We equip a field hospital whose isolation ward must be served with fewer staff visits. We need a remotely driven delivery and video-call robot that brings goods to the beds and lets patients talk to staff.

1. Ten robots a year.
2. Three open trays, 5 kg on each. Each takes a box 240 × 320 mm and 160 mm high, loaded from the side. The weight may sit 100 mm off centre lengthwise.
3. It carries the hospital's panel PC: 282 × 176 × 24 mm, 1 kg, VESA 75 with M4 threads, 12 V. The patient camera sits 1.1 to 1.4 m above the floor. Screen and camera tilt together by hand, at least 15° each way, and stay put.
4. No wider than 480 mm, to pass between beds. It turns on the spot within an 850 mm circle. Empty mass at most 35 kg, for a two-person lift.
5. At least 0.7 m/s on the level. Ramps of 10° with full load, on floors damp with disinfectant. Door sills 10 mm high.
6. Four hours on a charge, from 25.9 V lithium-ion as the hospital's other carts use.
7. The remote operator sees ahead and behind.
8. If power fails it holds on a 10° ramp, yet staff can push it clear. The emergency stop is at a height that suits ISO 13850.
9. It is wiped with disinfectant and stands on mopped floors. Trays come off for washing. The battery can be changed with hand tools in 15 minutes.
10. Parts and labour below €6,000 each, and no more than €2,000 of tooling for the whole project. The maker is a small sheet-metal and machining shop with one welder.

**Design reasoning**

**What the ward asks of the machine**

I budget 24 kg empty, but my running sum of the pieces is nearer 28.2 kg, so I size on that: 43.2 kg with 15 kg aboard.

- Ramp pull: 43.2 × 9.81 × sin 10° = 74 N.
- Tipping: with every load 100 mm forward, I estimate the centre of mass 412 mm high and 95 mm behind the front axle. The rear lifts at atan(95/412) = 13.0°.
- Sill: coming off a 10 mm sill, the nose dips at most about asin(10/95) = 6°.

A tall trolley on a narrow, short base makes tipping the main problem. It decides where mass may go.

**Layouts weighed**

| Question | Chosen | Alternative | Why it loses |
|---|---|---|---|
| Running gear | Two tracks, one motor each | Driven rear wheels, front castors | Climbing 10° with the load forward, the rear wheels carry 55% of the weight and need a friction of 0.32; tracks need tan 10° = 0.18 |
| Axle spacing | 300 mm | 400 mm | Harder to tip, but turning torque rises from 8 to 10.8 N m, half as much again as the motor's rating |
| Motors | Across the hull, in diagonally opposite corners | In line | Each unit with its mount is 230 mm long; two need 460 mm and the hull has 258 mm inside |
| Trays | Formed ABS, about 0.5 kg | Folded 1 mm stainless, about 1.9 kg | Adds some 4 kg, most of it high up |
| Trolley | Two hoops joined by four ties | Hoops alone | 50 N at the top would bend the front hoop by about 5 mm and shake the picture |

**Turning on the spot sizes the drives**

The ramp needs 74/2 × 0.089 = 3.3 N m per drive. Turning needs more. With a friction of 1, the scrub moment is 424 N × 0.3/4 = 32 N m. Over track centres 348 mm apart that is 91 N per track, or 8 N m at the wheel, and about 9 N m with losses.

I buy 24 V, 90 W planetary gear motors: 7 N m rated, 15 N m peak, 90 rpm. A turn lasts seconds, so it may exceed the rating. One wheel turn moves 28 lugs of 20 mm, so speed is 0.56 m × 1.5/s = 0.84 m/s.

The gearbox must not carry track pull. A keyed coupling drives a separate shaft in two 6002 bearings with centres 35 mm apart. The track's centre lies 10.5 mm outside the outer bearing, which therefore takes 1.3 times the wheel's load. At peak, 169 N of pull and as much again for preload give about 440 N. Weight and sideways scrub add to this, but the sum stays under 1,000 N, small for a 6002.

All four wheels are the same turned acetal piece, on two kinds of hub. A rib inside the track runs in a groove round each wheel. A polyethylene shoe backs the lower run between the wheels. The idler can move 3 mm outward and 26 mm inward; a screw reached through the end cover draws it outward.

**Holding without power, and letting go**

Each motor has a spring-applied brake of 0.1 N m. Through 51:1 that is 5.1 N m at the wheel. Both hold 2 × 5.1/0.089 = 115 N against 74 N, a factor of 1.6. One hand lever on a rear post lifts both brakes by Bowden cables; let go, they fall in.

**A light trolley and a head that stays put**

Posts are 20 × 1.2 mm steel tube. Rectangular ties under the upper two trays are coped to the posts, so they also set the hoops' distance for welding. The lowest tray lies on two angles.

The head hangs on two friction hinges. Disc springs press each with 105 N. At a mean radius of 10.4 mm and a friction of 0.7, two hinges hold 1.5 N m. The head's weight needs about 0.4 N m upright and less than 0.6 N m when tilted.

**Materials and processes at ten a year**

The tooling limit rules out injection moulds. The only mould is for the trays, used thirty times a year. Printing and vacuum forming lie outside the maker's trades and must be bought in.

| Pieces | Material | Process, and what it asks |
|---|---|---|
| Hull, bulkheads, lid, hatch, track guards, battery pan and strap, tray supports, head bracket, cradle | Aluminium 5052-H32, 2 or 3 mm | Laser-cut; folds have an inner radius of one thickness |
| End covers, clips, camera housing | PA12 | Printed in nylon powder |
| Wheels; track guides | Acetal; HDPE | Turned and milled; milled from plate |
| Motor mounts, bearing housings, hubs, axle plates, guard pillars, deck and outer spacers | Aluminium 6061-T6 | Turned; fits that must align are cut in one chucking |
| Slide blocks; hoop clamps | Aluminium 6061-T6 | Sawn and drilled; milled |
| Drive shafts, couplings, idler axles | Steel C45 | Turned; keyways where torque passes |
| Inner spacers, seal sleeves | Stainless steel 303 | Turned |
| Trolley frame | Mild steel S235 | Tube sawn or bent, one shelf laser-cut; welded, powder coated |
| Trays | ABS | Vacuum formed with 3° draft, routed |
| Conduit | Aluminium 6061-T4 | Tube, bent once |
| Signs; gaskets | PET; foam and NBR | Laser-cut sheet |

**Power and leads**

The bought pack is 25.9 V, 15 Ah, or 388 Wh, so four hours allow 97 W on average. I estimate 70 W. A 5G and Wi-Fi router and a telemetry radio carry commands. Leads to the trolley unplug at the deck, and neighbouring sockets have different pin counts. The screen's data lead rises in a conduit; other cords snap into clips on the posts.

**Building and servicing it**

1. Weld and coat the hull, then press in its nuts, screw on the guards' pillars and fit the end covers.
2. Lower each motor in askew, since the mouth between the lips is 216 mm wide, and swing it onto its wall. Add bearing cartridges, idlers, wheels, guides, tracks and track guards.
3. Fit the electrics and the lid, then bolt on the welded trolley with four M8.
4. Add the upper trays, head, signs and leads. The battery, hatch and lowest tray go in last.

To change the battery, undo four tray screws, eight hatch screws and two strap nuts, and pull its plug. It lifts out between the foot rails. The control board is harder to reach: the trolley must come off first.

**Verdict against the brief**

| Need | Verdict |
|---|---|
| 10 a year; tooling | One mould, for the trays; it and any tube-bending dies are not costed, so the €2,000 isn't shown until they are quoted |
| 5 kg per tray, 100 mm off centre | Tipping met at rest: 13.0° to tip against a 10° ramp. The lowest tray's 1.8 mm floor spans 344 mm between its angles; its sag and creep must be worked out, and ribs or thicker sheet added if it needs them |
| Box 240 × 320 × 160 mm | Met: 185 mm between rim and tie above the lower two trays, flat floor 276 × 352 mm between screws. On the top tray the box stands at the rear end of that floor, and the head's bracket and leads stay 4 mm ahead of it. A conduit with a tail 33 mm longer would hang its lead 29 mm into the box. The leads' sway over the tilt is to be tried with a box in place. For the tilt, the power cord's loop is 165 mm long and needs up to 146; the data lead's is 120 mm and needs up to 113 |
| Panel PC | Met: VESA 75 with four M4 screws, 12 V from the control board |
| Camera height | Met: 1.21 to 1.27 m over the whole tilt |
| Tilt | Met: 20° each way; holding to be tested |
| Width | Met: 446 mm over the track guards' screws |
| Turning circle | About 735 mm with the head tilted down; to be checked with rollers and bumpers |
| Mass | About 28.2 kg estimated, over my own 24 kg budget; to be weighed with rollers, bumpers and covers over the tracks |
| Speed | Met at 24 V: 0.84 m/s against 0.7; at 21 V, the battery's lowest, about 0.84 × 21/24 = 0.73 m/s, to be measured |
| 10° ramp | Torque met; over 6° only with the nose uphill; grip on damp floors to be tested |
| 10 mm sill | 45 mm under the hull. The track guards hang lower than the sill's top, 8 mm over the floor, and clear it only while the tracks ride over it and don't give by as much; to be tested |
| Four hours | To be tested |
| View ahead and behind | Met: a camera in each end cover |
| Hold on ramp | Brakes met by calculation: factor 1.6. The tracks must also grip with 0.18 on a damp floor; if tests show less, they need another rubber or cleat |
| Push clear | About 25 N estimated on the level; to be tested. Missed up the ramp with full load: 74 N more makes 99 N × 0.76 m = 75 N m at the lever's height, and with the loads forward only 424 × (0.095 cos 10° + 0.412 sin 10°) = 70 N m hold it down. It needs the anti-tip rollers below |
| Emergency stop | Met: head 952 mm high, within the 0.6 to 1.7 m of ISO 13850 |
| Disinfectant, mopped floor | Gaskets and shaft seals fitted; to be tested. The buyer must name the disinfectant: some crack ABS, and chlorine or acids attack acetal; whichever plastic it harms would then have to change |
| Washable trays | Met: four screws each, with lock nuts under the upper two trays |
| Battery in 15 minutes | To be tested |
| €6,000 | Not shown: parts and labour must be priced before release; common wheels, folded sheet and printed covers serve it |

**What I trade away**

- With brakes on, a push of 28.2 × 9.81 × 0.131/1.015 = 36 N at the top of the rear hoop tips the empty robot forward. There is no anti-tip wheel or bumper. Each end needs anti-tip rollers, laid out for twice this push (a quarter of the empty weight), the push up the ramp and an emergency stop, and a soft bumper that stops the drives on touch, with speed near people held to what its depth can stop. All must clear sills and ramp feet, leave the driving cameras' view free and stay within the 850 mm turning circle.
- An emergency stop can slow it at 115/43.2 = 2.7 m/s², equal to a lean of 15°. With the worst load the rear lifts briefly. I expect it to settle again, which must be tested.
- The controller must limit lean and ramp speed. I set the limits at a lean of 9° forward and 13° backward, and at 0.3 m/s on slopes over 1.5°. Its program is still to be written.
- The loaded trolley's first resonance is estimated at 18 Hz. The track's cleats pass at 0.84/0.04 = 21 Hz at full speed, so it crosses that resonance at about 0.72 m/s. This stays open: the shake must be measured, and if it spoils the picture or shifts the goods, the trolley stiffened or the cleats' pitch changed.
- Bare wheels would leave the nips between tracks and wheels open, and the width limit gives (480 − 426)/2 = 27 mm a side to close them. A folded 3 mm guard between the wheels, on two pillars from the hull, takes 10 mm of that. It leaves gaps of 4 mm to the wheels, 2 mm to the upper run's edge and 8 mm to the floor.
- The tracks' upper runs stay bare, 16 mm under the trolley's side rails, where a hand could be drawn in. The guards close the nips from outside only: from above, a slot of 12 mm between hull and track still lets a fingertip reach them. A cover has to be worked out that closes this slot too and makes no new nip where the cleats run under its edge.

The rollers, bumpers and covers over the tracks are not yet in the model that follows, nor in the mass and turning circle above. Until all are fitted and tried, the controller's program is written and the tests named above are passed, the robot must not be released to a ward.

design.py (build123d, millimetres) builds the pieces and their assembly, and ends with product, the parts list, where each made piece names the folder of its shop programs. Its other words: bodies: what moves as one, the first standing still; joins: how the copies of a body hold; joints: a tree, each at 0 in the pose drawn; holds_by: the pair that keeps a setting, or hand, or load; stops: copies that meet at the end of a range; couples: gears, screws, belts and cables; rolls: how it runs on the floor; cables: drawn only; order: each copy with the way it comes from, and how far; show: about six seconds of the product at work; along: threaded on before the wire is fixed; carries: the load of its use; yearly: how many are made in a year; spec: the ratings, loads, sizes and flows of such a product; drives: what moves each axis; tools: tool points with their payload. Part 1 of 3:

FILE: design.py
"""Tracked hospital robot: a skid-steered base, a three-tray trolley, and a tilting screen with a camera."""

import math

from build123d import *


# Base. The screen faces -y; +x is the robot's left. The right side is the left one turned half round.
BASE_Y = 20  # middle of the base, behind the middle of the trays
WHEELBASE = 300
AXLE_Z = 95
HULL_W, HULL_L, HULL_H, HULL_Z = 264, 420, 120, 45
SHEET = 3  # hull, lid, hatch, track guards, head bracket and cradle; bent to a radius of one thickness
THIN = 2  # bulkheads, battery pan and strap, stop shelf and tray supports, likewise
LIP = 24  # inward flange under the lid
LIP_HOLE = 16  # lid screws from the hull's outer face
LID_SCREW_PITCH = 120
WELD_GAP = 0.1  # at each side of a bulkhead
GASKET, FOAM = 2, 3  # the gap that standoffs and bosses leave, and the closed-cell foam that is squeezed into it
GASKET_RIM, GASKET_SEAT, GASKET_HOLE = 6, 9, 7.5  # widths on an end cover's rim and on its back; hole round a standoff
HATCH_W, HATCH_L, HATCH_RIM = 110, 268, 15  # over the battery; it lifts out between the foot rails
HATCH_HOLE = 7  # its screws from its edge; the rest of the rim is the metal that their standoffs clinch into
LID_W = 262
COVER_L, COVER_SHOULDER, COVER_FLAT, COVER_R = 70, 22, 124, 15  # nose and tail, in plan
COVER_CHIN, COVER_TUCK, COVER_WALL = 43, 38, 3  # the slope under the nose: height and set-back
COVER_FLOOR = 2  # above the hull's underside
COVER_WELL_X, COVER_WELL_Z, COVER_WELL_D, COVER_SEAT = 100, 65, 10, 7  # two screws in wells under the chin
COVER_POST_X, COVER_POST_Y, COVER_POST_D = 112, 14, 11  # two more through the lid
EYE_Z, EYE_SCREWS, EYE_D = 135, 22, 12  # driving cameras
GROMMET_X, GROMMET_Z, GROMMET_HOLE = 40, 138, 20
SHEATH_D, SHEATH_PITCH, WIRE_D, SHEATH_X, SHEATH_Y = 5, 8, 1.5, 82, 262  # two Bowden cables to the brakes, and where they pass bulkhead and deck
SHEATH_R, SHEATH_HOLE = 25, 18  # their bends, and the hole for their grommet in the deck
WALL_X = HULL_W / 2
FLOOR_Z = HULL_Z + SHEET
LID_Z = HULL_Z + HULL_H + GASKET
DECK_Z = LID_Z + SHEET
CLEAR = {2.5: 2.9, 3: 3.4, 4: 4.5, 5: 5.5, 6: 6.6, 8: 9}  # clearance holes
CLINCH = {4: (5.4, 7.9, 2), 5: (6.4, 8.7, 2), 6: (8.7, 11, 4)}  # self-clinching nuts: shank, body, height
RIVET_NUT = {5: (7, 10, 1, 12, 5.5), 8: (11, 16, 1.5, 19, 8)}  # blind rivet nuts: body, head, its height, length, thread
STANDOFF = {3: 4.2, 4: 7.1}  # self-clinching standoffs: shank
NYLON_WASHER, WIDE_WASHER = 0.8, 1  # thicknesses

# Tracks and wheels. A name that ends in _X is a distance from the robot's middle plane.
TRACK_X, TRACK_W, TRACK_T = 144, 60, 4
LUG_PITCH, LUG_D, LUG_CIRCLE = 20, 13, 177  # round drive lugs
RIB_W, RIB_H, RIB_PLAY = 8, 5.5, 0.5  # a rib along the track's inside runs in a groove round each wheel
CLEAT_ROOT, CLEAT_TIP = 28, 24  # one to every second lug
WHEEL_X, WHEEL_D, WHEEL_DRUM = 143, 174, 62
WHEEL_FLANGE_D, WHEEL_W = 178, 70
WHEEL_GROOVES, WHEEL_GROOVE_D = 28, 14
RIB_GROOVE_D, RIB_GROOVE_W, RIB_GROOVE_AT = WHEEL_D - 2 * (RIB_H + RIB_PLAY), RIB_W + 2 * RIB_PLAY, TRACK_X + TRACK_W / 2 - WHEEL_X
WHEEL_POCKET_D, WHEEL_POCKET, WHEEL_WEB = 154, 50, 6
WHEEL_DISH_D, WHEEL_DISH_FLOOR_D = 152, 140
HUB_D, HUB_FLANGE, HUB_BOSS, HUB_SLEEVE_D, HUB_RECESS_D = 98, 6, 4, 44, 26
HUB_BOLTS, HUB_PCD = 5, 76
HUB_FLANGE_X = WHEEL_X + WHEEL_POCKET + WHEEL_WEB
HUB_END_X = HUB_FLANGE_X + HUB_FLANGE + HUB_BOSS
CLAMP_X = 204  # where the end washer bears
GUIDE_T, GUIDE_NECK, GUIDE_TOE, GUIDE_RAMP, GUIDE_ANKLE = 50, 56, 6, 25, 36  # a shoe that backs the track's lower run between the wheels
GUIDE_TO_DRIVE, GUIDE_TO_IDLER = 100, 76  # its toes from the middle; the short one leaves the idler its whole travel
GUIDE_DROP, GUIDE_TOP = RIB_GROOVE_D / 2, 2  # its sole under the axles, its top over them
GUIDE_SCREWS, GUIDE_SCREW_DROP, GUIDE_SEAT, GUIDE_WELL_D = (30, 24), 23, 35, 16
GUARD_X, GUARD_L, GUARD_FOOT, GUARD_LIP, GUARD_BAY = 217, 276, 8, 14, 80  # a plate that closes the nips: inner face, length, height over the floor, lip beside the upper run, radius of the bays that leave the wheels' middles free
GUARD_PILLARS, GUARD_PILLAR_D = (35, 50), 16  # from the middle and over the axles; clear of the idler when it is drawn right in

# Drive train
BEARING_BORE, BEARING_D, BEARING_W, BEARING_GAP = 15, 32, 9, 26  # 6002
CIRCLIP_GROOVE, CIRCLIP_SLOT, CIRCLIP_T = 33.7, 1.3, 1.2  # DIN 472 32 x 1.2
SEAL_BORE, SEAL_D, SEAL_W = 20, 30, 7
FIT = 0.04  # play of a pilot or a sliding hub
SHAFT_SEAT, HUB_SEAT = BEARING_BORE + 0.01, BEARING_D - 0.02  # m5 and N7: the rings that turn are tight
AXLE_SEAT, HOUSING_SEAT = BEARING_BORE - 0.01, BEARING_D + 0.01  # g6 and H7: the rings that stand slide
LEAD = 0.5  # lead-in chamfer
HOUSING_X, HOUSING_L, HOUSING_LIP, HOUSING_LIP_D = 120, 61, 3, 22
HOUSING_PILOT, HOUSING_FLANGE_D, HOUSING_FLANGE, HOUSING_BARREL_D, HOUSING_PCD = 54, 78, 6, 44, 68
FLANGE_GASKET, FLANGE_LAND, FLANGE_LAND_D = 1, 0.8, 58  # the land seats on the wall when the gasket is squeezed by a fifth
COLLAR_D, COLLAR_W = 19, 4
DRIVE_BEARING_X = HOUSING_X + COLLAR_W
BEARING_SET = 2 * BEARING_W + BEARING_GAP
SLEEVE_X, SLEEVE_L = DRIVE_BEARING_X + BEARING_SET, 15
DRIVE_HUB_X = SLEEVE_X + SLEEVE_L
STUB_D, STUB_L = 12, 20
SHAFT_X = HOUSING_X - STUB_L
SHAFT_END_X = CLAMP_X - 0.5
END_THREAD, END_WASHER_D, END_WASHER_T = 15, 20, 3
KEY_L = 16
KEYS = {4: (2.5, 1.8), 5: (3, 2.3)}  # DIN 6885 A: width, depth in the shaft and in the hub
STUB_KEY_X, HUB_KEY_X = SHAFT_X + STUB_L / 2, DRIVE_HUB_X + 10
MOTOR_X = 73  # face of the gearbox
GEARBOX_D, GEARBOX_L, CAN_D, CAN_L, BRAKE_D, BRAKE_L, ENCODER_D, ENCODER_L = 56, 56, 52, 86, 50, 18, 46, 14
CAM_R, CAM_W, CAM_T, CAM_SWING, CAM_LUG = 34, 8, 3, 11, (16, 22)  # the lever that lifts a brake by hand, and the lug for its cable's sheath
MOTOR_PILOT, MOTOR_BOSS, MOTOR_PCD, MOTOR_SHAFT_L, MOTOR_KEY_AT = 32, 3, 44, 26, 15
MOUNT_D, MOUNT_PLATE, MOUNT_FLANGE, MOUNT_THREAD = 62, 6, 18, 12.5
MOUNT_L = WALL_X - SHEET - MOTOR_X
COUPLING_X, COUPLING_D, COUPLING_L, COUPLING_SCREW_AT = 77, 26, 42, 12
IDLER_BEARING_X = CLAMP_X - BEARING_SET
IDLER_HUB_X = IDLER_BEARING_X - COLLAR_W
AXLE_SPIGOT_D, AXLE_SPIGOT, AXLE_BORE, AXLE_FLANGE_D, AXLE_FLANGE = 14, 2.5, 8.5, 30, 4  # one M8 bolt through the axle clamps it and its plate to the wall from outside
AXLE_PLATE_D, AXLE_PLATE, AXLE_LAND_D = 84, 5, 74  # the plate's land covers the slot over the whole travel; a gasket lies round it
AXLE_X = WALL_X - AXLE_SPIGOT
TAKE_UP, SLACKEN = 3, 26  # travel of the idler in its slot, outward and inward; from 24 inward the track's rib passes over both flanges
SLIDE_BAR, SLIDE_REACH, SLIDE_TAIL, SLIDE_THREAD = 25, 52, 14, 15  # square bar; its ends from the axle; the adjusting screw's thread, relieved behind
ADJUSTER_X, ADJUSTER_WELL_D = 110, 13  # the adjusting screw draws the block toward the bulkhead, and is turned through a well in the end cover

# Electrics in the hull
BATTERY_W, BATTERY_L, BATTERY_H, BATTERY_SOCKET = 75, 180, 80, (24, 72)  # lengthwise, under the hatch
STRAP_W, STRAP_FOOT, STUD_OFF = 24, 15, 10
STRAP_SPAN = BATTERY_L + 1 + 2 * THIN
PAD_L, PAD_T, PAD_GAP, PAD_PITCH = 67, 5, 3.4, 100  # foam under and over the battery, free and squeezed
PAN_H, PAN_L = 16, 130  # the battery pan's upturned sides
PAN_TOP = FLOOR_Z + THIN
BATTERY_Z = PAN_TOP + PAD_GAP
STRAP_H = BATTERY_H + 2 * PAD_GAP + THIN
BOARD_W, BOARD_L, BOARD_T, BOARD_X, STANDOFF_L = 200, 78, 1.6, 82, 10  # on the floor, left of the battery
BOARD_Z = HULL_Z + STANDOFF_L
BOARD_HOLES = [(x, y) for x in (-94, 0, 94) for y in (-20, 34)]
BOARD_PLUGS = {"battery": (87, -6), "charger": (82, 31), "pack": (84, 20), "left motor": (33, 31), "right motor": (-19, 31), "left brake": (0, 7), "right brake": (0, -1), "right encoder": (-80, 33), "head": (-64, 33),
               "router": (-92, 23), "link": (-81, 23), "radio": (-66, 23), "left encoder": (-87, 13), "stop": (-69, 13)}
ROUTER_T, ROUTER_L, ROUTER_H, ROUTER_X, ROUTER_EARS, ROUTER_PORTS = 26, 110, 66, -64, 130, 18  # on edge, right of the battery

# Fittings on the deck
SOCKET_HOLE, ANTENNA_HOLE, FUSE_HOLE, SWITCH_HOLE = 16.2, 6.5, 22.3, 16.2
DATA_AT, POWER_AT, RADIO_AT, STOP_AT, CHARGE_AT = (25, -145), (-25, -145), (25, 190), (-25, 190), (18, 262)
FUSE_AT, FUSE_D, FUSE_L = (-42, 266), 22, 48  # the main fuse is changed from outside
SWITCH_AT = (74, 268)  # its lever points left when on, and swings back to off
SOCKETS = [DATA_AT, RADIO_AT, POWER_AT, STOP_AT, CHARGE_AT]  # 4, 4, 2, 5 and 3 pins, so that neighbours can't be swapped
ANTENNA_X, ANTENNA_Y, ANTENNA_L, ANTENNA_H = 98, 196, 185, 27
ANTENNAS = [(ANTENNA_X, ANTENNA_Y), (-ANTENNA_X, ANTENNA_Y)]
SMA = 6.35  # thread 1/4-36
TROLLEY_BOLTS = 340

# Trolley
POST_X, POST_Y, POST_D, TUBE_WALL = 72, 233, 20, 1.2
RAIL_X, RAIL_Z, RAIL_D, RAIL_R = 187, 215, 18, 45
FOOT_W, FOOT_WALL, FOOT_R, FOOT_L, FOOT_ACCESS = 30, 1.5, 3, 492, 15
WELD_VENT = 4  # into the closed tubes
FOOT_TOP = RAIL_Z + FOOT_W / 2
SPACER_D, SPACER_RECESS_D, SPACER_RECESS = 30, 17, 1.5
SPACER_H = RAIL_Z - FOOT_W / 2 - DECK_Z
REAR_HOOP_Z = 1015
FRONT_HOOP_Z, FRONT_HOOP_R = 985, 36
TRAY_W, TRAY_L, TRAY_H, TRAY_T = 330, 442, 75, 2
TRAY_FLOOR = 1.8  # forming thins it
TRAY_LIP, TRAY_R, TRAY_FLOOR_R, TRAY_LIP_R, TRAY_DRAFT = 8, 46, 16, 3, 3
TRAY_ROLL, TRAY_ROLL_R = 5, 2  # the rim rolls over and down; the radius under it
TRAY_RIMS = (380, 660, 940)
TRAY_Z = [rim - TRAY_H for rim in TRAY_RIMS]
TRAY_SCREW_Y, TRAY_HOLE = 182, 6  # four M4 under wide washers, with play for the welded frame
COAT = 0.1  # powder on what a tray lies on
TIE_W, TIE_H, TIE_WALL, TIE_R = 10, 20, 1, 1.5  # tubes from hoop to hoop under the upper two trays
TIE_Z = [z - COAT - TIE_H / 2 for z in TRAY_Z[1:]]
SUPPORT_W, SUPPORT_H, SUPPORT_L, SUPPORT_HOLE = 170, 40, 50, 26  # angles under the lowest tray, which leave trolley bolts and battery free
SUPPORT_Z = TRAY_Z[0] - COAT - THIN
SIGN_T, SIGN_R = 2, 4
SIGN_OFF = 17  # the signs' backs from the posts' centres
SIGN_Y = -POST_Y - SIGN_OFF
PLATE_W, PLATE_H, PLATE_Z, PLATE_SCREW_Z, PLATE_CLIP_Z = 310, 200, 288, 374, 285
BLACK_W, BLACK_H, BLACK_Z, BLACK_CLIPS = 160, 152, 578, 120
ROUND_D, ROUND_Z, NECK_W = 160, 940, 84
STRIP_W, STRIP_H, STRIP_Z = 162, 35, 838
SIGN_HOLE, SIGN_PILOT = 4, 2.8  # for 3.5 mm tapping screws
CLIP_H, CLIP_WALL, CLIP_PAD, CLIP_BARB, CLIP_CBORE = 18, 2, 14, 0.6, (7.4, 4.2)
JAW_OFF, JAW_MOUTH, CORD_D = 16, 5.2, 6.5  # each sign clip has a jaw for a cord
CORD_CLIP_Z = (290, 560)  # on the rear posts
CONDUIT_D, CONDUIT_WALL, CONDUIT_OFF, CONDUIT_Z, CONDUIT_TOP = 16, 1, 21, 272, 998
CONDUIT_R = 42  # the tightest bend that the tube bears
CONDUIT_REACH = 51  # its tail ends well ahead of the box on the top tray
CONDUIT_X = POST_X + CONDUIT_OFF
RADIO_W, RADIO_T, RADIO_H, RADIO_Z, RADIO_CLIPS, WHIP_L = 34, 22, 90, 880, 68, 165
STOP_W, STOP_BASE_H, STOP_H, STOP_WALL, STOP_SCREWS = 68, 27, 53, 2.5, (54, 40)  # emergency stop station
STOP_Z, STOP_OFF = 860, 40  # on a shelf behind the rear posts, its head at a hand's height (ISO 13850) and free from above
SHELF_W, SHELF_L, SHELF_BACK_W, SHELF_BACK_H = 96, 76, 152, 40
GLAND_D, GLAND_H = 20, 27  # M20 x 1.5
RELEASE_Z, RELEASE_PIVOT, RELEASE_L, RELEASE_HEEL, RELEASE_SWING = 680, (19, 13), 120, 20, 18  # brake release: a hand lever behind the right rear post
RELEASE_W, RELEASE_HUB, RELEASE_BALL, RELEASE_PIN = 14, 10, 12, 5
BAND_H, BAND_T, BAND_GAP, BAND_EAR, BAND_SCREWS = 20, 3, 1, 5, 32  # its clamp on the post

# Head
HOOP_CLAMP_W, HOOP_CLAMP_H, HOOP_CLAMP_T, HOOP_CLAMP_GAP = 148, 48, 14, 0.4
HOOP_CLAMP_SCREWS, HOOP_CLAMP_CBORE = (60, 34), (8, 4.5)
SCREEN_W, SCREEN_H, SCREEN_T, SCREEN_Y, SCREEN_Z = 282, 176, 24, -243, 1109
LIT_W, LIT_H, LIT_UP, BEZEL_T = 248, 142, 7, 10
BACK_INSET = 14  # the screen's case narrows toward its back
VESA = 75  # VESA MIS-D, M4
SCREEN_BACK = SCREEN_Y + SCREEN_T
PIVOT_OFF, TILT = 21, 20  # the hinge behind the screen's back, and its swing each way
PIVOT_Y = SCREEN_BACK + PIVOT_OFF
CRADLE_W, CRADLE_H, EAR_H, EAR_L = 110, 94, 40, 57
NECK_H, SHELF_REACH, CAMERA_NECK_W = 101, 52, 70  # the cradle's arm under the camera
FRICTION_D, FRICTION_T, PIVOT_HOLE = 30, 1.5, 6.2
PEG_R, PEG_D, PEG_L, PEG_SLOT = 27, 8, 10, 8.4  # the tilt stop: a sleeve on the cradle, in a slot of the cheek
KNOB_WASHER_D, KNOB_WASHER_T = 18, 1.5  # keyed to the tilt stop, so that washer, discs and knob turn with the cradle
DISCS, DISC_FREE, DISC_SET = 3, 0.8, 0.64  # they press with 105 N, and the head holds 1.5 N m against 0.4 of weight
BRACKET_W = CRADLE_W + 2 * (FRICTION_T + SHEET)
BRACKET_Y = -POST_Y + HOOP_CLAMP_GAP / 2 + HOOP_CLAMP_T
CAMERA_W, CAMERA_H, CAMERA_L, CAMERA_WALL, CAMERA_R = 98, 60, 78, 2.5, 6
CAMERA_Y, CAMERA_CHIN, CAMERA_TUCK = -295, 12, 22
CAMERA_Z = SCREEN_Z + NECK_H
LENS_Z, LENS_D, WINDOW_W, WINDOW_T = 40, 15, 22, 1.5
MODULE_W, MODULE_SCREWS, MODULE_OFF = 32, 28, 16  # board camera
CAMERA_SCREWS, CAMERA_SCREW_OFF = 44, 30
BACK_T, BACK_SCREWS, BACK_HOLE = 2, (86, 48), 12

UP, DOWN, LEFT, RIGHT, FRONT, REAR = (0, 0, 1), (0, 0, -1), (1, 0, 0), (-1, 0, 0), (0, -1, 0), (0, 1, 0)
ON_BASE = (Align.CENTER, Align.CENTER, Align.MIN)
HANGING = (Align.CENTER, Align.CENTER, Align.MAX)


def corners(pitch):
    """The four points of a rectangular pattern."""
    return [(i * pitch[0] / 2, j * pitch[1] / 2) for i in (-1, 1) for j in (-1, 1)]


def bolt_circle(pcd, count=4, start=45):
    return [(pcd / 2 * math.cos(math.radians(start + k * 360 / count)), pcd / 2 * math.sin(math.radians(start + k * 360 / count))) for k in range(count)]


def facing(x, y, z, way):
    """A place whose z points the given way."""
    return Plane((x, y, z), z_dir=way).location


def folded(points, t):
    """Section of sheet folded along a middle line, with inner radii of one thickness."""
    with BuildSketch() as section:
        with BuildLine():
            FilletPolyline(*points, radius=1.5 * t)
        trace(line_width=t)
    return section.sketch.clean()


def stepped(*steps):
    """Half section of a round piece about z, from (diameter, z) corners; a third number breaks the corner."""
    with BuildSketch() as section:
        Polygon(*[(step[0] / 2, step[1]) for step in steps], align=None)
        for d, z, size in (step for step in steps if len(step) == 3):
            chamfer(section.vertices().sort_by_distance((d / 2, z, 0))[0], size)
    return Plane.XZ * section.sketch


def tube(path, d, wall):
    with BuildPart() as bent:
        with BuildSketch(Plane(path @ 0, z_dir=path % 0)):
            Circle(d / 2)
            Circle(d / 2 - wall, mode=Mode.SUBTRACT)
        sweep(path=path)
    return bent.part


# Hull

LID_SIDE_SCREWS = [(side * (WALL_X - LIP_HOLE), (k - 1.5) * LID_SCREW_PITCH) for side in (-1, 1) for k in range(4)]
LID_SCREWS = LID_SIDE_SCREWS + [(0, side * (HULL_L / 2 - LIP_HOLE)) for side in (-1, 1)]
STRAP_STUDS = [(0, side * (STRAP_SPAN / 2 + STUD_OFF)) for side in (-1, 1)]
ROUTER_STUDS = [(ROUTER_X, side * ROUTER_EARS / 2) for side in (-1, 1)]
BOARD_STANDOFFS = [(BOARD_X - y, x) for x, y in BOARD_HOLES]
GUIDE_HOLES = [(x, y - GUIDE_SCREW_DROP) for x, y in corners(GUIDE_SCREWS)]
GUARD_HOLES = [(side * GUARD_PILLARS[0], GUARD_PILLARS[1]) for side in (-1, 1)]
ADJUSTER_AT = (ADJUSTER_X, AXLE_Z - HULL_Z)
SHEATH_Z = AXLE_Z + CAM_R
GROMMETS = [(GROMMET_X, GROMMET_Z - HULL_Z), (-GROMMET_X, GROMMET_Z - HULL_Z), (SHEATH_X, SHEATH_Z - HULL_Z)]
SHEATH_AT = (-SHEATH_X, SHEATH_Y)
TROLLEY_BOLT_AT = [(x, BASE_Y + y) for x, y in corners((2 * POST_X, TROLLEY_BOLTS))]
COVER_SCREWS = [(side * COVER_WELL_X, COVER_WELL_Z - HULL_Z) for side in (-1, 1)]
COVER_POSTS = [(side * COVER_POST_X, -COVER_POST_Y) for side in (-1, 1)]
DECK_SCREWS = LID_SCREWS + corners((2 * COVER_POST_X, HULL_L + 2 * COVER_POST_Y))
HATCH_SCREWS = [(i * (HATCH_W / 2 - HATCH_HOLE), j * (HATCH_L / 2 - HATCH_HOLE)) for i in (-1, 0, 1) for j in (-1, 0, 1) if i or j]


def wall_holes():
    """Cut-outs of the left wall about the axles' height: drive at the rear, idler in front."""
    with BuildSketch() as holes:
        with Locations((WHEELBASE / 2, 0)):
            Circle(HOUSING_PILOT / 2 + 0.2)
            with Locations(*bolt_circle(HOUSING_PCD)):
                Circle(CLEAR[5] / 2)
        with Locations((-WHEELBASE / 2 + (SLACKEN - TAKE_UP) / 2, 0)):
            SlotCenterToCenter(SLACKEN + TAKE_UP, AXLE_SPIGOT_D + 0.3)
        with Locations(*GUIDE_HOLES):
            Circle(CLINCH[5][0] / 2)
        with Locations(*GUARD_HOLES):
            Circle(CLEAR[5] / 2)
    return holes.sketch


def make_hull():
    x, top = WALL_X - SHEET / 2, HULL_H - SHEET / 2
    section = folded([(LIP - WALL_X, top), (-x, top), (-x, SHEET / 2), (x, SHEET / 2), (x, top), (WALL_X - LIP, top)], SHEET)
    cut_outs = wall_holes()
    with BuildPart() as hull:
        extrude(Plane.XZ * section, amount=HULL_L / 2, both=True)
        for side in (1, -1):
            extrude(Plane((side * x, 0, AXLE_Z - HULL_Z), x_dir=(0, side, 0), z_dir=(side, 0, 0)) * cut_outs, amount=SHEET, both=True, mode=Mode.SUBTRACT)
        with Locations(*[(u, v, HULL_H) for u, v in LID_SIDE_SCREWS]):
            Hole(STANDOFF[4] / 2, SHEET)
        with Locations(*[(u, v, SHEET) for u, v in STRAP_STUDS + ROUTER_STUDS]):
            Hole(4 / 2, SHEET)  # M4 self-clinching studs
        with Locations(*[(u, v, SHEET) for u, v in BOARD_STANDOFFS]):
            Hole(STANDOFF[3] / 2, SHEET)
    return hull.part


BULKHEAD_W = HULL_W - 2 * (SHEET + WELD_GAP)
BULKHEAD_LIP_W = HULL_W - 2 * (LIP + WELD_GAP)


def bulkhead_wall():
    """The flat part of a bulkhead, up to its bend; heights from the hull's underside."""
    with BuildSketch() as wall:
        with Locations((0, SHEET)):
            Rectangle(BULKHEAD_W, HULL_H - 3 * SHEET - 1, align=(Align.CENTER, Align.MIN))
        fillet(wall.vertices().group_by(Axis.Y)[0], SHEET)
        with Locations((0, HULL_H - 2 * THIN)):
            Rectangle(BULKHEAD_LIP_W, 2 * SHEET, align=(Align.CENTER, Align.MAX))
        with Locations(*GROMMETS):
            Circle(GROMMET_HOLE / 2, mode=Mode.SUBTRACT)
        with Locations(*COVER_SCREWS):
            Circle(CLINCH[4][0] / 2, mode=Mode.SUBTRACT)
        with Locations(ADJUSTER_AT):
            Circle(CLEAR[6] / 2, mode=Mode.SUBTRACT)
    return wall.sketch


def make_bulkhead():
    wall = bulkhead_wall()
    lip = folded([(THIN / 2, HULL_H - 3 * SHEET), (THIN / 2, HULL_H - THIN / 2), (LIP, HULL_H - THIN / 2)], THIN)
    with BuildPart() as bulkhead:
        extrude(Plane.XZ * wall, amount=THIN, dir=REAR)
        extrude(Plane.YZ * lip, amount=BULKHEAD_LIP_W / 2, both=True)
        with Locations((0, LIP_HOLE, HULL_H)):
            Hole(STANDOFF[4] / 2, THIN)
    return bulkhead.part


def deck_plan(inset=0):
    """Outline of the deck over hull, nose and tail, set in all round."""
    end = HULL_L / 2
    quarter = [(LID_W / 2, end + COVER_SHOULDER), (COVER_FLAT / 2, end + COVER_L)]
    half = quarter + [(-x, y) for x, y in quarter[::-1]]
    with BuildSketch() as plan:
        Polygon(*half, *[(-x, -y) for x, y in half], align=None)
        fillet(plan.vertices(), COVER_R)
        if inset:
            offset(amount=-inset)
    return plan.sketch


def make_deck_gasket():
    outline, bays = deck_plan(0.5), deck_plan(GASKET_RIM)
    with BuildPart() as gasket:
        with BuildSketch():
            add(outline)
            add(bays, mode=Mode.SUBTRACT)
            Rectangle(LID_W - GASKET_RIM, HULL_L + 2 * (GASKET + COVER_WALL))
            RectangleRounded(HULL_W - 2 * LIP, HULL_L - 2 * LIP, 3, mode=Mode.SUBTRACT)
            with Locations(*LID_SCREWS):
                Circle(GASKET_HOLE / 2, mode=Mode.SUBTRACT)
        extrude(amount=FOAM)
    return gasket.part


def make_deck_lid():
    outline = deck_plan()
    fittings = [(SOCKET_HOLE, SOCKETS), (FUSE_HOLE, [FUSE_AT]), (SWITCH_HOLE, [SWITCH_AT]), (SHEATH_HOLE, [SHEATH_AT]),
                (ANTENNA_HOLE, ANTENNAS), (RIVET_NUT[8][0], TROLLEY_BOLT_AT)]
    with BuildPart() as lid:
        with BuildSketch():
            add(outline)
            RectangleRounded(HATCH_W - 2 * HATCH_RIM, HATCH_L - 2 * HATCH_RIM, 6, mode=Mode.SUBTRACT)
            with Locations(*DECK_SCREWS):
                Circle(CLEAR[4] / 2, mode=Mode.SUBTRACT)
            with Locations(*HATCH_SCREWS):
                Circle(STANDOFF[4] / 2, mode=Mode.SUBTRACT)
            for d, places in fittings:
                with Locations(*[(x, y - BASE_Y) for x, y in places]):
                    Circle(d / 2, mode=Mode.SUBTRACT)
        extrude(amount=SHEET)
    return lid.part


def make_hatch():
    with BuildPart() as hatch:
        with BuildSketch():
            RectangleRounded(HATCH_W, HATCH_L, HATCH_HOLE)
            with Locations(*HATCH_SCREWS):
                Circle(CLEAR[4] / 2, mode=Mode.SUBTRACT)
        extrude(amount=SHEET)
    return hatch.part


def make_hatch_gasket():
    with BuildPart() as gasket:
        with BuildSketch():
            RectangleRounded(HATCH_W - 1, HATCH_L - 1, HATCH_HOLE)
            RectangleRounded(HATCH_W - 2 * HATCH_RIM, HATCH_L - 2 * HATCH_RIM, 6, mode=Mode.SUBTRACT)
            with Locations(*HATCH_SCREWS):
                Circle(GASKET_HOLE / 2, mode=Mode.SUBTRACT)
        extrude(amount=FOAM)
    return gasket.part


def cover_plan(z, inset, tuck):
    """Outline of an end cover at a height, set in all round and drawn back toward the hull."""
    x, flat, shoulder, front = LID_W / 2 - inset, COVER_FLAT / 2 - inset / 3, COVER_SHOULDER - inset / 2 - tuck / 3, COVER_L - inset - tuck
    with BuildSketch() as plan:
        Polygon((-x, inset), (-x, -shoulder), (-flat, -front), (flat, -front), (x, -shoulder), (x, inset), align=None)
        fillet(plan.vertices().filter_by(lambda v: v.Y < 0), COVER_R - inset - tuck / 8)
    return (Plane.XY.offset(z) * plan.sketch).face()


def cover_seat(inset):
    """The U on which an end cover meets the hull; heights from the hull's underside."""
    with BuildSketch() as seat:
        with Locations((0, HULL_H)):
            Rectangle(LID_W - 2 * inset, HULL_H - COVER_FLOOR - inset, align=(Align.CENTER, Align.MAX))
            Rectangle(LID_W - 2 * GASKET_SEAT, HULL_H - COVER_FLOOR - GASKET_SEAT, align=(Align.CENTER, Align.MAX), mode=Mode.SUBTRACT)
    return seat.sketch


def make_cover_gasket():
    seat = cover_seat(0.5)
    with BuildPart() as gasket:
        extrude(seat, amount=FOAM)
    return gasket.part


def make_end_cover():
    chin, back = COVER_FLOOR + COVER_CHIN, Plane.XZ.offset(GASKET)
    outside = [cover_plan(COVER_FLOOR, 0, COVER_TUCK), cover_plan(chin, 0, 0), cover_plan(HULL_H, 0, 0)]
    room = [cover_plan(COVER_FLOOR + COVER_WALL, COVER_WALL, COVER_TUCK - 2), cover_plan(chin + 1, COVER_WALL, 0), cover_plan(HULL_H + 1, COVER_WALL, 0)]
    flange = back * cover_seat(COVER_WALL / 2)
    with BuildPart() as cover:
        with BuildSketch(Plane.XZ):  # sleeves round the wells; they seat on the bulkhead
            with Locations(*COVER_SCREWS):
                Circle(COVER_WELL_D / 2 + COVER_WALL)
            with Locations(ADJUSTER_AT):
                Circle(ADJUSTER_WELL_D / 2 + COVER_WALL)
        extrude(amount=COVER_L)
        loft(outside, ruled=True, mode=Mode.INTERSECT)
        with BuildPart():
            loft(outside, ruled=True)
            loft(room, ruled=True, mode=Mode.SUBTRACT)
            split(bisect_by=back)
        extrude(flange, amount=COVER_WALL)
        with Locations(*[facing(x, -COVER_L, z, FRONT) for x, z in COVER_SCREWS]):
            CounterBoreHole(CLEAR[4] / 2, COVER_WELL_D / 2, COVER_L - COVER_SEAT, COVER_L)
        with Locations(Plane.XZ * Pos(ADJUSTER_AT)):
            Hole(ADJUSTER_WELL_D / 2)
        for x, y in COVER_POSTS:  # posts for heat-set inserts, each on an arm from the side wall; the lid seats on them
            with Locations((x, y, HULL_H - COVER_WALL)):
                Box(LID_W / 2 - 1 - COVER_POST_X, 6, 12, align=(Align.MIN if x > 0 else Align.MAX, Align.CENTER, Align.MAX))
            with Locations((x, y, HULL_H + GASKET)):
                Cylinder(COVER_POST_D / 2, 12 + COVER_WALL + GASKET, align=HANGING)
                Cylinder(5 / 2, 8, align=HANGING, mode=Mode.SUBTRACT)
        with Locations(Plane.XZ.offset(COVER_L) * Pos(0, EYE_Z - HULL_Z)):
            Hole(EYE_D / 2 + 0.2, COVER_WALL + 1)
            with Locations(*corners((EYE_SCREWS, EYE_SCREWS))):
                Hole(CLEAR[2.5] / 2, COVER_WALL + 1)
    return cover.part


def guide_outline():
    """The shoe from the side, about the axles' height, with the drive wheel at +x; its toes rise to lead the track in."""
    long, short = ([(toe - GUIDE_RAMP, -GUIDE_DROP), (toe, GUIDE_TOE - GUIDE_DROP), (GUIDE_NECK / 2, GUIDE_ANKLE - GUIDE_DROP), (GUIDE_NECK / 2, GUIDE_TOP)] for toe in (GUIDE_TO_DRIVE, GUIDE_TO_IDLER))
    with BuildSketch() as outline:
        Polygon(*long, *[(-x, y) for x, y in short[::-1]], align=None)
        fillet(outline.vertices().group_by(Axis.Y)[2], 20)
        fillet(outline.vertices().group_by(Axis.Y)[0], 20)
        fillet(outline.vertices().group_by(Axis.Y)[-1] + outline.vertices().filter_by(lambda v: not 1 - GUIDE_TO_IDLER < v.X < GUIDE_TO_DRIVE - 1), 4)
    return outline.sketch


def make_track_guide():
    outline = guide_outline()
    with BuildPart() as guide:
        extrude(outline, amount=GUIDE_T)
        with Locations((0, HULL_Z - AXLE_Z)):  # below the hull it stays within the track's width
            Box(2 * GUIDE_TO_DRIVE, GUIDE_DROP, TRACK_X - WALL_X, align=(Align.CENTER, Align.MAX, Align.MIN), mode=Mode.SUBTRACT)
        with Locations(*[(x, y, GUIDE_T) for x, y in GUIDE_HOLES]):
            CounterBoreHole(CLEAR[5] / 2, GUIDE_WELL_D / 2, GUIDE_T - GUIDE_SEAT)
    return guide.part


def make_track_guard():
    """About the axles' height, like the guide; its inner face is z = 0, and its lip lies beside the track's upper run."""
    section = folded([(-AXLE_Z, SHEET / 2), (AXLE_Z - SHEET / 2, SHEET / 2), (AXLE_Z - SHEET / 2, SHEET - GUARD_LIP)], SHEET)
    with BuildPart() as guard:
        extrude(Plane.YZ * section, amount=WHEELBASE / 2, both=True)
        with BuildSketch() as outline:
            with Locations((0, GUARD_FOOT - AXLE_Z)):
                Rectangle(GUARD_L, 2 * AXLE_Z, align=(Align.CENTER, Align.MIN))
            with GridLocations(WHEELBASE, 0, 2, 1):
                Circle(GUARD_BAY, mode=Mode.SUBTRACT)
            fillet(outline.vertices().filter_by(lambda v: abs(v.X) > GUARD_L / 2 - 1 and v.Y < AXLE_Z), 3)
            with Locations(*GUARD_HOLES):
                Circle(CLEAR[5] / 2, mode=Mode.SUBTRACT)
        extrude(amount=GUARD_LIP, both=True, mode=Mode.INTERSECT)
    return guard.part


def make_guard_pillar():
    length = GUARD_X - WALL_X
    section = stepped((0, 0), (GUARD_PILLAR_D, 0, LEAD), (GUARD_PILLAR_D, length, LEAD), (0, length))
    with BuildPart() as pillar:
        revolve(section, Axis.Z)
        with Locations(facing(0, 0, 0, DOWN), facing(0, 0, length, UP)):
            Cylinder(5 / 2, 15, align=HANGING, mode=Mode.SUBTRACT)  # M5
            Cylinder(4.2 / 2, 18, align=HANGING, mode=Mode.SUBTRACT)
    return pillar.part


# Drive train: each round piece starts at z = 0 on its inboard end


def make_motor_mount():
    bell = stepped((MOTOR_PILOT + 0.05, 0, LEAD), (MOUNT_D, 0, LEAD), (MOUNT_D, MOUNT_L - MOUNT_FLANGE), (HOUSING_FLANGE_D, MOUNT_L - MOUNT_FLANGE, LEAD), (HOUSING_FLANGE_D, MOUNT_L, LEAD),
                   (HOUSING_PILOT, MOUNT_L, LEAD), (HOUSING_PILOT, MOUNT_PLATE), (MOTOR_PILOT + 0.05, MOUNT_PLATE))
    with BuildPart() as mount:
        revolve(bell, Axis.Z)
        with Locations(*[(x, y, MOUNT_PLATE) for x, y in bolt_circle(MOTOR_PCD)]):
            Hole(CLEAR[5] / 2, MOUNT_PLATE)
        with Locations(*[(x, y, MOUNT_L) for x, y in bolt_circle(HOUSING_PCD)]):
            Cylinder(5 / 2, MOUNT_THREAD, align=HANGING, mode=Mode.SUBTRACT)  # M5
            Cylinder(4.2 / 2, MOUNT_THREAD + 2, align=HANGING, mode=Mode.SUBTRACT)
    return mount.part


HOUSING_FLANGE_AT = WALL_X + FLANGE_LAND - HOUSING_X


def circlip_groove(bore):
    """Corners of the groove behind a pair of bearings, from the bore back to its mouth."""
    return [(bore, COLLAR_W), (CIRCLIP_GROOVE, COLLAR_W), (CIRCLIP_GROOVE, COLLAR_W - CIRCLIP_SLOT), (bore, COLLAR_W - CIRCLIP_SLOT)]


def make_bearing_housing():
    land, seat, lip, back = WALL_X - HOUSING_X, COLLAR_W + BEARING_SET, HOUSING_L - HOUSING_LIP, HOUSING_FLANGE_AT + HOUSING_FLANGE
    section = stepped((HOUSING_SEAT, 0, LEAD), (HOUSING_PILOT - FIT, 0, LEAD), (HOUSING_PILOT - FIT, land), (FLANGE_LAND_D, land), (FLANGE_LAND_D, HOUSING_FLANGE_AT),
                      (HOUSING_FLANGE_D, HOUSING_FLANGE_AT, LEAD), (HOUSING_FLANGE_D, back, LEAD), (HOUSING_BARREL_D, back), (HOUSING_BARREL_D, HOUSING_L, 1),
                      (HOUSING_LIP_D, HOUSING_L), (HOUSING_LIP_D, lip), (SEAL_D, lip), (SEAL_D, seat, 0.3), (HOUSING_SEAT, seat), *circlip_groove(HOUSING_SEAT))
    with BuildPart() as housing:
        revolve(section, Axis.Z)
        with Locations(*[(x, y, back) for x, y in bolt_circle(HOUSING_PCD)]):
            Hole(CLEAR[5] / 2, HOUSING_FLANGE)
    return housing.part


def make_flange_gasket():
    with BuildPart() as gasket:
        with BuildSketch():
            Circle(HOUSING_FLANGE_D / 2 - LEAD)
            Circle(FLANGE_LAND_D / 2 + 0.4, mode=Mode.SUBTRACT)
            with Locations(*bolt_circle(HOUSING_PCD)):
                Circle(CLEAR[5] / 2, mode=Mode.SUBTRACT)
        extrude(amount=FLANGE_GASKET)
    return gasket.part


def keyseat(shaft_d, width, z):
    """Floor of a closed keyway on the +x side of a shaft."""
    return Plane((shaft_d / 2 - KEYS[width][0], 0, z), x_dir=UP, z_dir=LEFT)


def end_thread(d, core, depth):
    """A blind tapped hole with its drilled run-on, hanging from z = 0."""
    return stepped((0, 0), (d + 2 * LEAD, 0), (d, -LEAD), (d, -depth), (core, -depth), (core, -depth - 3), (0, -depth - 3 - 0.3 * core))


def make_drive_shaft():
    collar, seats, end = DRIVE_BEARING_X - SHAFT_X, SLEEVE_X - SHAFT_X, SHAFT_END_X - SHAFT_X
    section = stepped((0, 0), (STUB_D - FIT, 0, LEAD), (STUB_D - FIT, STUB_L), (COLLAR_D, STUB_L, LEAD), (COLLAR_D, collar), (SHAFT_SEAT, collar), (SHAFT_SEAT, seats),
                      (BEARING_BORE - FIT, seats + 1), (BEARING_BORE - FIT, end, LEAD), (0, end))
    thread = Pos(0, 0, end) * end_thread(6, 5, END_THREAD)
    with BuildPart() as shaft:
        revolve(section, Axis.Z)
        revolve(thread, Axis.Z, mode=Mode.SUBTRACT)
        for d, width, x in ((STUB_D, 4, STUB_KEY_X), (BEARING_BORE, 5, HUB_KEY_X)):
            with BuildSketch(keyseat(d, width, x - SHAFT_X)):
                SlotOverall(KEY_L, width)
            extrude(amount=width, mode=Mode.SUBTRACT)
    return shaft.part


def bush(bore, d, length, inner=LEAD, outer=LEAD):
    section = stepped((bore, 0, inner), (d, 0, outer), (d, length, outer), (bore, length, inner))
    with BuildPart() as ring:
        revolve(section, Axis.Z)
    return ring.part


def make_coupling():
    sleeve = bush(STUB_D, COUPLING_D, COUPLING_L)
    with BuildPart() as coupling:
        add(sleeve)
        Box(STUB_D / 2 + KEYS[4][1], 4, COUPLING_L, align=(Align.MIN, Align.CENTER, Align.MIN), mode=Mode.SUBTRACT)
        with Locations(facing(0, 0, COUPLING_SCREW_AT, REAR)):
            Cylinder(5 / 2, COUPLING_D, align=ON_BASE, mode=Mode.SUBTRACT)  # M5 set screw
    return coupling.part


def make_inner_spacer():
    return bush(BEARING_BORE + 0.2, COLLAR_D, BEARING_GAP, 0.3, 0.3)


def make_outer_spacer():
    """Its bore centres the inner spacer until the axle is in; the wide chamfers clear the bearings' seals."""
    return bush(COLLAR_D + 0.8, BEARING_D - 0.2, BEARING_GAP, 4, 0.3)


def make_seal_sleeve():
    return bush(BEARING_BORE, SEAL_BORE, SLEEVE_L, 0.3)


def hub(start, bore):
    """Flange, boss and sleeve that both hubs share; bore: the inside corners from the recess back to the mouth."""
    flange, end = HUB_FLANGE_X - start, HUB_END_X - start
    section = stepped((HUB_SLEEVE_D - FIT, 0, LEAD), (HUB_SLEEVE_D - FIT, flange), (HUB_D, flange, LEAD), (HUB_D, flange + HUB_FLANGE, 2), (HUB_SLEEVE_D + 2 * HUB_BOSS, flange + HUB_FLANGE),
                      (HUB_SLEEVE_D, end), (HUB_RECESS_D, end, LEAD), (HUB_RECESS_D, CLAMP_X - start), *bore)
    with BuildPart() as body:
        revolve(section, Axis.Z)
        with Locations(*[(x, y, flange + HUB_FLANGE) for x, y in bolt_circle(HUB_PCD, HUB_BOLTS, 0)]):
            Hole(CLEAR[5] / 2, HUB_FLANGE)
    return body.part


def make_drive_hub():
    blank = hub(DRIVE_HUB_X, [(BEARING_BORE, CLAMP_X - DRIVE_HUB_X), (BEARING_BORE, 0, LEAD)])
    with BuildPart() as keyed:
        add(blank)
        Box(BEARING_BORE / 2 + KEYS[5][1], 5, CLAMP_X - DRIVE_HUB_X, align=(Align.MIN, Align.CENTER, Align.MIN), mode=Mode.SUBTRACT)
    return keyed.part


def make_idler_hub():
    return hub(IDLER_HUB_X, [(HUB_SEAT, CLAMP_X - IDLER_HUB_X), *circlip_groove(HUB_SEAT), (HUB_SEAT, 0, LEAD)])


def clamp_washer(screw):
    with BuildPart() as washer:
        with BuildSketch():
            Circle(END_WASHER_D / 2)
            Circle(CLEAR[screw] / 2, mode=Mode.SUBTRACT)
        extrude(amount=END_WASHER_T)
    return washer.part


def make_end_washer():
    return clamp_washer(6)


def make_axle_washer():
    return clamp_washer(8)


def make_wheel():
    web = WHEEL_POCKET + WHEEL_WEB
    section = stepped((WHEEL_POCKET_D, 0, 1), (WHEEL_D, 0, 1), (WHEEL_D, WHEEL_DRUM), (WHEEL_FLANGE_D, WHEEL_DRUM, 1), (WHEEL_FLANGE_D, WHEEL_W, 3), (WHEEL_DISH_D, WHEEL_W),
                      (WHEEL_DISH_FLOOR_D, web), (HUB_SLEEVE_D + 0.1, web, LEAD), (HUB_SLEEVE_D + 0.1, WHEEL_POCKET), (WHEEL_POCKET_D, WHEEL_POCKET, 2))
    with BuildPart() as wheel:
        revolve(section, Axis.Z)
        with BuildSketch(Plane.XY.offset(RIB_GROOVE_AT)):
            Circle(WHEEL_FLANGE_D / 2)
            Circle(RIB_GROOVE_D / 2, mode=Mode.SUBTRACT)
        extrude(amount=RIB_GROOVE_W / 2, both=True, mode=Mode.SUBTRACT)
        with PolarLocations(LUG_CIRCLE / 2, WHEEL_GROOVES):
            Cylinder(WHEEL_GROOVE_D / 2, WHEEL_DRUM, align=ON_BASE, mode=Mode.SUBTRACT)
        with Locations(*[(x, y, web) for x, y in bolt_circle(HUB_PCD, HUB_BOLTS, 0)]):
            Hole(CLEAR[5] / 2, WHEEL_WEB)
    return wheel.part


def make_idler_axle():
    seat, end, face = IDLER_BEARING_X - AXLE_X, SHAFT_END_X - AXLE_X, AXLE_SPIGOT + AXLE_PLATE
    section = stepped((AXLE_BORE, 0, LEAD), (AXLE_SPIGOT_D - FIT, 0, LEAD), (AXLE_SPIGOT_D - FIT, face), (AXLE_FLANGE_D, face, LEAD), (AXLE_FLANGE_D, face + AXLE_FLANGE, LEAD),
                      (COLLAR_D, face + AXLE_FLANGE, 2), (COLLAR_D, seat), (AXLE_SEAT, seat), (AXLE_SEAT, end, LEAD), (AXLE_BORE, end, LEAD))
    with BuildPart() as axle:
        revolve(section, Axis.Z)
    return axle.part


def make_axle_plate():
    section = stepped((AXLE_SPIGOT_D, 0, LEAD), (AXLE_LAND_D, 0), (AXLE_LAND_D, FLANGE_LAND), (AXLE_PLATE_D, FLANGE_LAND, LEAD), (AXLE_PLATE_D, AXLE_PLATE, LEAD),
                      (AXLE_SPIGOT_D, AXLE_PLATE, LEAD))
    with BuildPart() as plate:
        revolve(section, Axis.Z)
    return plate.part


def make_axle_gasket():
    with BuildPart() as gasket:
        with BuildSketch():
            Circle(AXLE_PLATE_D / 2 - LEAD)
            Circle(AXLE_LAND_D / 2 + 0.4, mode=Mode.SUBTRACT)
        extrude(amount=FLANGE_GASKET)
    return gasket.part


ADJUSTER_DEPTH, SLIDE_RELIEF = WALL_X - SHEET - ADJUSTER_X, SLIDE_REACH + SLIDE_TAIL - SLIDE_THREAD


def make_slide_block():
    """The axle bolt's nut; its face on the wall is z = 0."""
    with BuildPart() as block:
        with Locations((0, -SLIDE_REACH)):
            Box(SLIDE_BAR, SLIDE_REACH + SLIDE_TAIL, SLIDE_BAR, align=(Align.CENTER, Align.MIN, Align.MAX))
        Hole(8 / 2)  # M8
        with Locations(facing(0, SLIDE_TAIL, -ADJUSTER_DEPTH, REAR)):
            Hole(6 / 2)  # M6
            Hole(CLEAR[6] / 2, SLIDE_RELIEF)
    return block.part


# Mounts of the electrics


def make_battery_strap():
    """Sheet folded to a hat along x, with a foot at each end."""
    x, t = (STRAP_SPAN - THIN) / 2, THIN / 2
    section = folded([(-STRAP_SPAN / 2 - STRAP_FOOT, t), (-x, t), (-x, STRAP_H - t), (x, STRAP_H - t), (x, t), (STRAP_SPAN / 2 + STRAP_FOOT, t)], THIN)
    with BuildPart() as strap:
        extrude(Plane.XZ * section, amount=STRAP_W / 2, both=True)
        with GridLocations(STRAP_SPAN + 2 * STUD_OFF, 0, 2, 1):
            Hole(CLEAR[4] / 2)
    return strap.part


def make_battery_pan():
    x = (BATTERY_W + 1 + THIN) / 2
    sides = folded([(-x, PAN_H), (-x, THIN / 2), (x, THIN / 2), (x, PAN_H)], THIN)
    with BuildPart() as pan:
        extrude(Plane.XZ * sides, amount=PAN_L / 2, both=True)
        fillet(pan.edges().filter_by(Axis.X).group_by(Axis.Z)[-1], 4)
        with BuildSketch():
            RectangleRounded(STRAP_W, STRAP_SPAN + 2 * STRAP_FOOT, 4)
        extrude(amount=THIN)
        with Locations(*STRAP_STUDS):
            Hole(CLEAR[4] / 2)
    return pan.part


def make_battery_pad():
    with BuildPart() as pad:
        with BuildSketch():
            RectangleRounded(STRAP_W, PAD_L, 2)
        extrude(amount=PAD_T)
    return pad.part


def make_control_board():
    with BuildPart() as board:
        with BuildSketch():
            Rectangle(BOARD_W, BOARD_L)
            with Locations(*BOARD_HOLES):
                Circle(3.2 / 2, mode=Mode.SUBTRACT)
        extrude(amount=BOARD_T)
    return board.part


# Trolley


def make_deck_spacer():
    section = stepped((SPACER_RECESS_D, 0), (SPACER_D, 0, LEAD), (SPACER_D, SPACER_H, LEAD), (CLEAR[8], SPACER_H, LEAD), (CLEAR[8], SPACER_RECESS), (SPACER_RECESS_D, SPACER_RECESS))
    with BuildPart() as spacer:
        revolve(section, Axis.Z)
    return spacer.part


def make_foot_rail():
    with BuildPart() as rail:
        with BuildSketch(Plane.XZ):
            RectangleRounded(FOOT_W, FOOT_W, FOOT_R)
            RectangleRounded(FOOT_W - 2 * FOOT_WALL, FOOT_W - 2 * FOOT_WALL, FOOT_R - FOOT_WALL, mode=Mode.SUBTRACT)
        extrude(amount=FOOT_L / 2, both=True)
        with Locations(*[(0, BASE_Y + side * TROLLEY_BOLTS / 2, 0) for side in (-1, 1)]):
            Hole(CLEAR[8] / 2)
            Cylinder(FOOT_ACCESS / 2, FOOT_W, align=ON_BASE, mode=Mode.SUBTRACT)  # the bolt's head passes the top wall
        with Locations(facing(0, POST_Y, 0, LEFT), facing(0, -POST_Y, 0, LEFT)):
            Hole(WELD_VENT / 2)
    return rail.part


RAIL_REACH = RAIL_X - POST_X - FOOT_W / 2
CROSS_L = 2 * POST_X - FOOT_W


def make_guard_rail():
    return tube(FilletPolyline((0, -POST_Y), (RAIL_REACH, -POST_Y), (RAIL_REACH, POST_Y), (0, POST_Y), radius=RAIL_R), RAIL_D, TUBE_WALL)


def make_cross_tube():
    return tube(Line((-CROSS_L / 2, 0), (CROSS_L / 2, 0)), RAIL_D, TUBE_WALL)


BLACK_CLIP_Z = [BLACK_Z + k * BLACK_CLIPS / 2 for k in (-1, 1)]

RADIO_CLIP_Z = [RADIO_Z + k * RADIO_CLIPS / 2 for k in (-1, 1)]
TAPED_CLIPS = [(x, z) for z in (STRIP_Z, *BLACK_CLIP_Z) for x in (-POST_X, POST_X)]
SIGN_PILOTS = TAPED_CLIPS + [(x, z) for z in (PLATE_SCREW_Z, ROUND_Z) for x in (-POST_X, POST_X)]
REAR_PILOTS = [(POST_X, z) for z in RADIO_CLIP_Z] + [(x, z) for x in (POST_X, -POST_X) for z in CORD_CLIP_Z]
SUPPORT_HOLES = [(x, SUPPORT_Z + SUPPORT_HOLE) for x in (-POST_X, POST_X)]
TRAY_SCREWS = corners((2 * POST_X, 2 * TRAY_SCREW_Y))


def hoop(top, radius, pilots, outside, inside):
    """Two posts bent from one tube, with holes for the tray supports' rivet nuts and pilot holes for the clips."""
    h = top - FOOT_TOP
    with BuildLine(Plane.XZ) as path:
        Line((-POST_X, 0), (-POST_X, h - radius))
        if radius < POST_X:
            RadiusArc((-POST_X, h - radius), (radius - POST_X, h), radius)
            Line((radius - POST_X, h), (POST_X - radius, h))
            RadiusArc((POST_X - radius, h), (POST_X, h - radius), radius)
        else:
            ThreePointArc((-POST_X, h - radius), (0, h), (POST_X, h - radius))
        Line((POST_X, h - radius), (POST_X, 0))
    bent = tube(path.wire(), POST_D, TUBE_WALL)
    with BuildPart() as posts:
        add(bent)
        for d, places, side in ((RIVET_NUT[5][0], SUPPORT_HOLES, inside), (SIGN_PILOT, pilots, outside)):
            with Locations(*[facing(x, 0, z - FOOT_TOP, side) for x, z in places]):
                Cylinder(d / 2, POST_D, align=ON_BASE, mode=Mode.SUBTRACT)
    return posts.part


def make_front_hoop():
    return hoop(FRONT_HOOP_Z, FRONT_HOOP_R, SIGN_PILOTS, FRONT, REAR)


def make_rear_hoop():
    return hoop(REAR_HOOP_Z, POST_X, REAR_PILOTS, REAR, FRONT)


COPE_Y = POST_Y - WELD_GAP


def make_tie_tube():
    """Both ends are coped to the posts, and so set the hoops' span for welding."""
    with BuildPart() as tie:
        with BuildSketch(Plane.XZ):
            RectangleRounded(TIE_W, TIE_H, TIE_R)
            RectangleRounded(TIE_W - 2 * TIE_WALL, TIE_H - 2 * TIE_WALL, TIE_R - TIE_WALL, mode=Mode.SUBTRACT)
        extrude(amount=COPE_Y, both=True)
        with GridLocations(0, 2 * COPE_Y, 1, 2):
            Hole(POST_D / 2)
        with GridLocations(0, 2 * TRAY_SCREW_Y, 1, 2):
            Hole(CLEAR[4] / 2)
    return tie.part


def make_stop_shelf():
    """Its underside is z = 0; its back, at y = 0, is welded to both rear posts."""
    angle = folded([(THIN / 2, SHELF_BACK_H), (THIN / 2, THIN / 2), (SHELF_L, THIN / 2)], THIN)
    half = [(SHELF_W / 2, 0), (SHELF_W / 2, 4 * THIN), (STOP_W / 2 + 2, STOP_OFF), (STOP_W / 2 + 2, SHELF_L)]
    with BuildPart() as shelf:
        extrude(Plane.YZ * angle, amount=SHELF_W / 2, both=True)
        with BuildSketch() as plan:
            Polygon(*half, *[(-x, y) for x, y in half[::-1]], align=None)
            fillet(plan.vertices().filter_by(lambda v: v.Y >= STOP_OFF), 7)
        extrude(amount=SHELF_BACK_H, mode=Mode.INTERSECT)
        with BuildSketch(Plane.XZ):
            with Locations((0, SHELF_BACK_H)):
                RectangleRounded(SHELF_BACK_W, SHELF_BACK_H - 4 * THIN, 4, align=(Align.CENTER, Align.MAX))
        extrude(amount=THIN, dir=REAR)
        with Locations(*[(x, STOP_OFF + y) for x, y in corners(STOP_SCREWS)]):
            Hole(CLINCH[4][0] / 2)
    return shelf.part


SUPPORT_Y = POST_Y - POST_D / 2 - RIVET_NUT[5][2]
SUPPORT_NUTS = [(x, SUPPORT_Y - TRAY_SCREW_Y) for x in (-POST_X, POST_X)]


def make_tray_support():
    """An angle on the posts, with the tray's nuts in its ledge."""
    angle = folded([(THIN / 2, SUPPORT_H), (THIN / 2, THIN / 2), (SUPPORT_L, THIN / 2)], THIN)
    with BuildPart() as support:
        extrude(Plane.YZ * angle, amount=SUPPORT_W / 2, both=True)
        fillet(support.edges().filter_by(Axis.Y).group_by(Axis.Z)[-1] + support.edges().filter_by(Axis.Z).group_by(Axis.Y)[-1], 4)
        with Locations(*[facing(x, 0, SUPPORT_HOLE, FRONT) for x in (-POST_X, POST_X)]):
            Hole(CLEAR[5] / 2)
        with Locations(*SUPPORT_NUTS):
            Hole(CLINCH[4][0] / 2)
    return support.part


def tray_form(inset, brim):
    """The tray's outside (inset 0) or inside (inset TRAY_T) as a solid, with a brim that runs on past the rolled rim."""
    w, l, r, h = TRAY_W - 2 * (TRAY_LIP + inset), TRAY_L - 2 * (TRAY_LIP + inset), TRAY_R - TRAY_LIP - inset, TRAY_H - TRAY_T
    with BuildPart() as roll:
        with BuildSketch(Plane.XY.offset(inset + h - TRAY_ROLL)):
            RectangleRounded(TRAY_W - 2 * (TRAY_T - inset), TRAY_L - 2 * (TRAY_T - inset), TRAY_R - TRAY_T + inset)
        extrude(amount=TRAY_ROLL, taper=TRAY_DRAFT)
        fillet(roll.edges().group_by(Axis.Z)[-1], TRAY_ROLL_R + inset)
    with BuildPart() as form:
        with BuildSketch(Plane.XY.offset(inset + h)):
            RectangleRounded(w, l, r)
        extrude(amount=(TRAY_FLOOR if inset else 0) - inset - h, taper=TRAY_DRAFT)
        fillet(form.edges().group_by(Axis.Z)[0], TRAY_FLOOR_R - inset)
        with BuildPart():
            with Locations((0, 0, inset + h - TRAY_ROLL)):
                Box(TRAY_W + 2 * brim, TRAY_L + 2 * brim, TRAY_ROLL + 10, align=ON_BASE)
            add(roll.part, mode=Mode.SUBTRACT)
        root = form.faces().filter_by(Plane.XY).filter_by_position(Axis.Z, inset + h - 0.1, inset + h + 0.1)[0].inner_wires()[0]
        fillet(root.edges(), TRAY_LIP_R + inset)
    return form.part


def make_tray():
    outside, inside = tray_form(0, 5), tray_form(TRAY_T, 5)
    with BuildPart() as tray:
        add(outside)
        add(inside, mode=Mode.SUBTRACT)
        with BuildSketch():
            RectangleRounded(TRAY_W, TRAY_L, TRAY_R)
        extrude(amount=TRAY_H, mode=Mode.INTERSECT)
        fillet(tray.faces().filter_by(Plane.XY).sort_by(Axis.Z)[2].inner_wires()[0].edges(), TRAY_T - 0.1)  # the rim's trimmed edge
        with Locations(*TRAY_SCREWS):
            Hole(TRAY_HOLE / 2)
    return tray.part
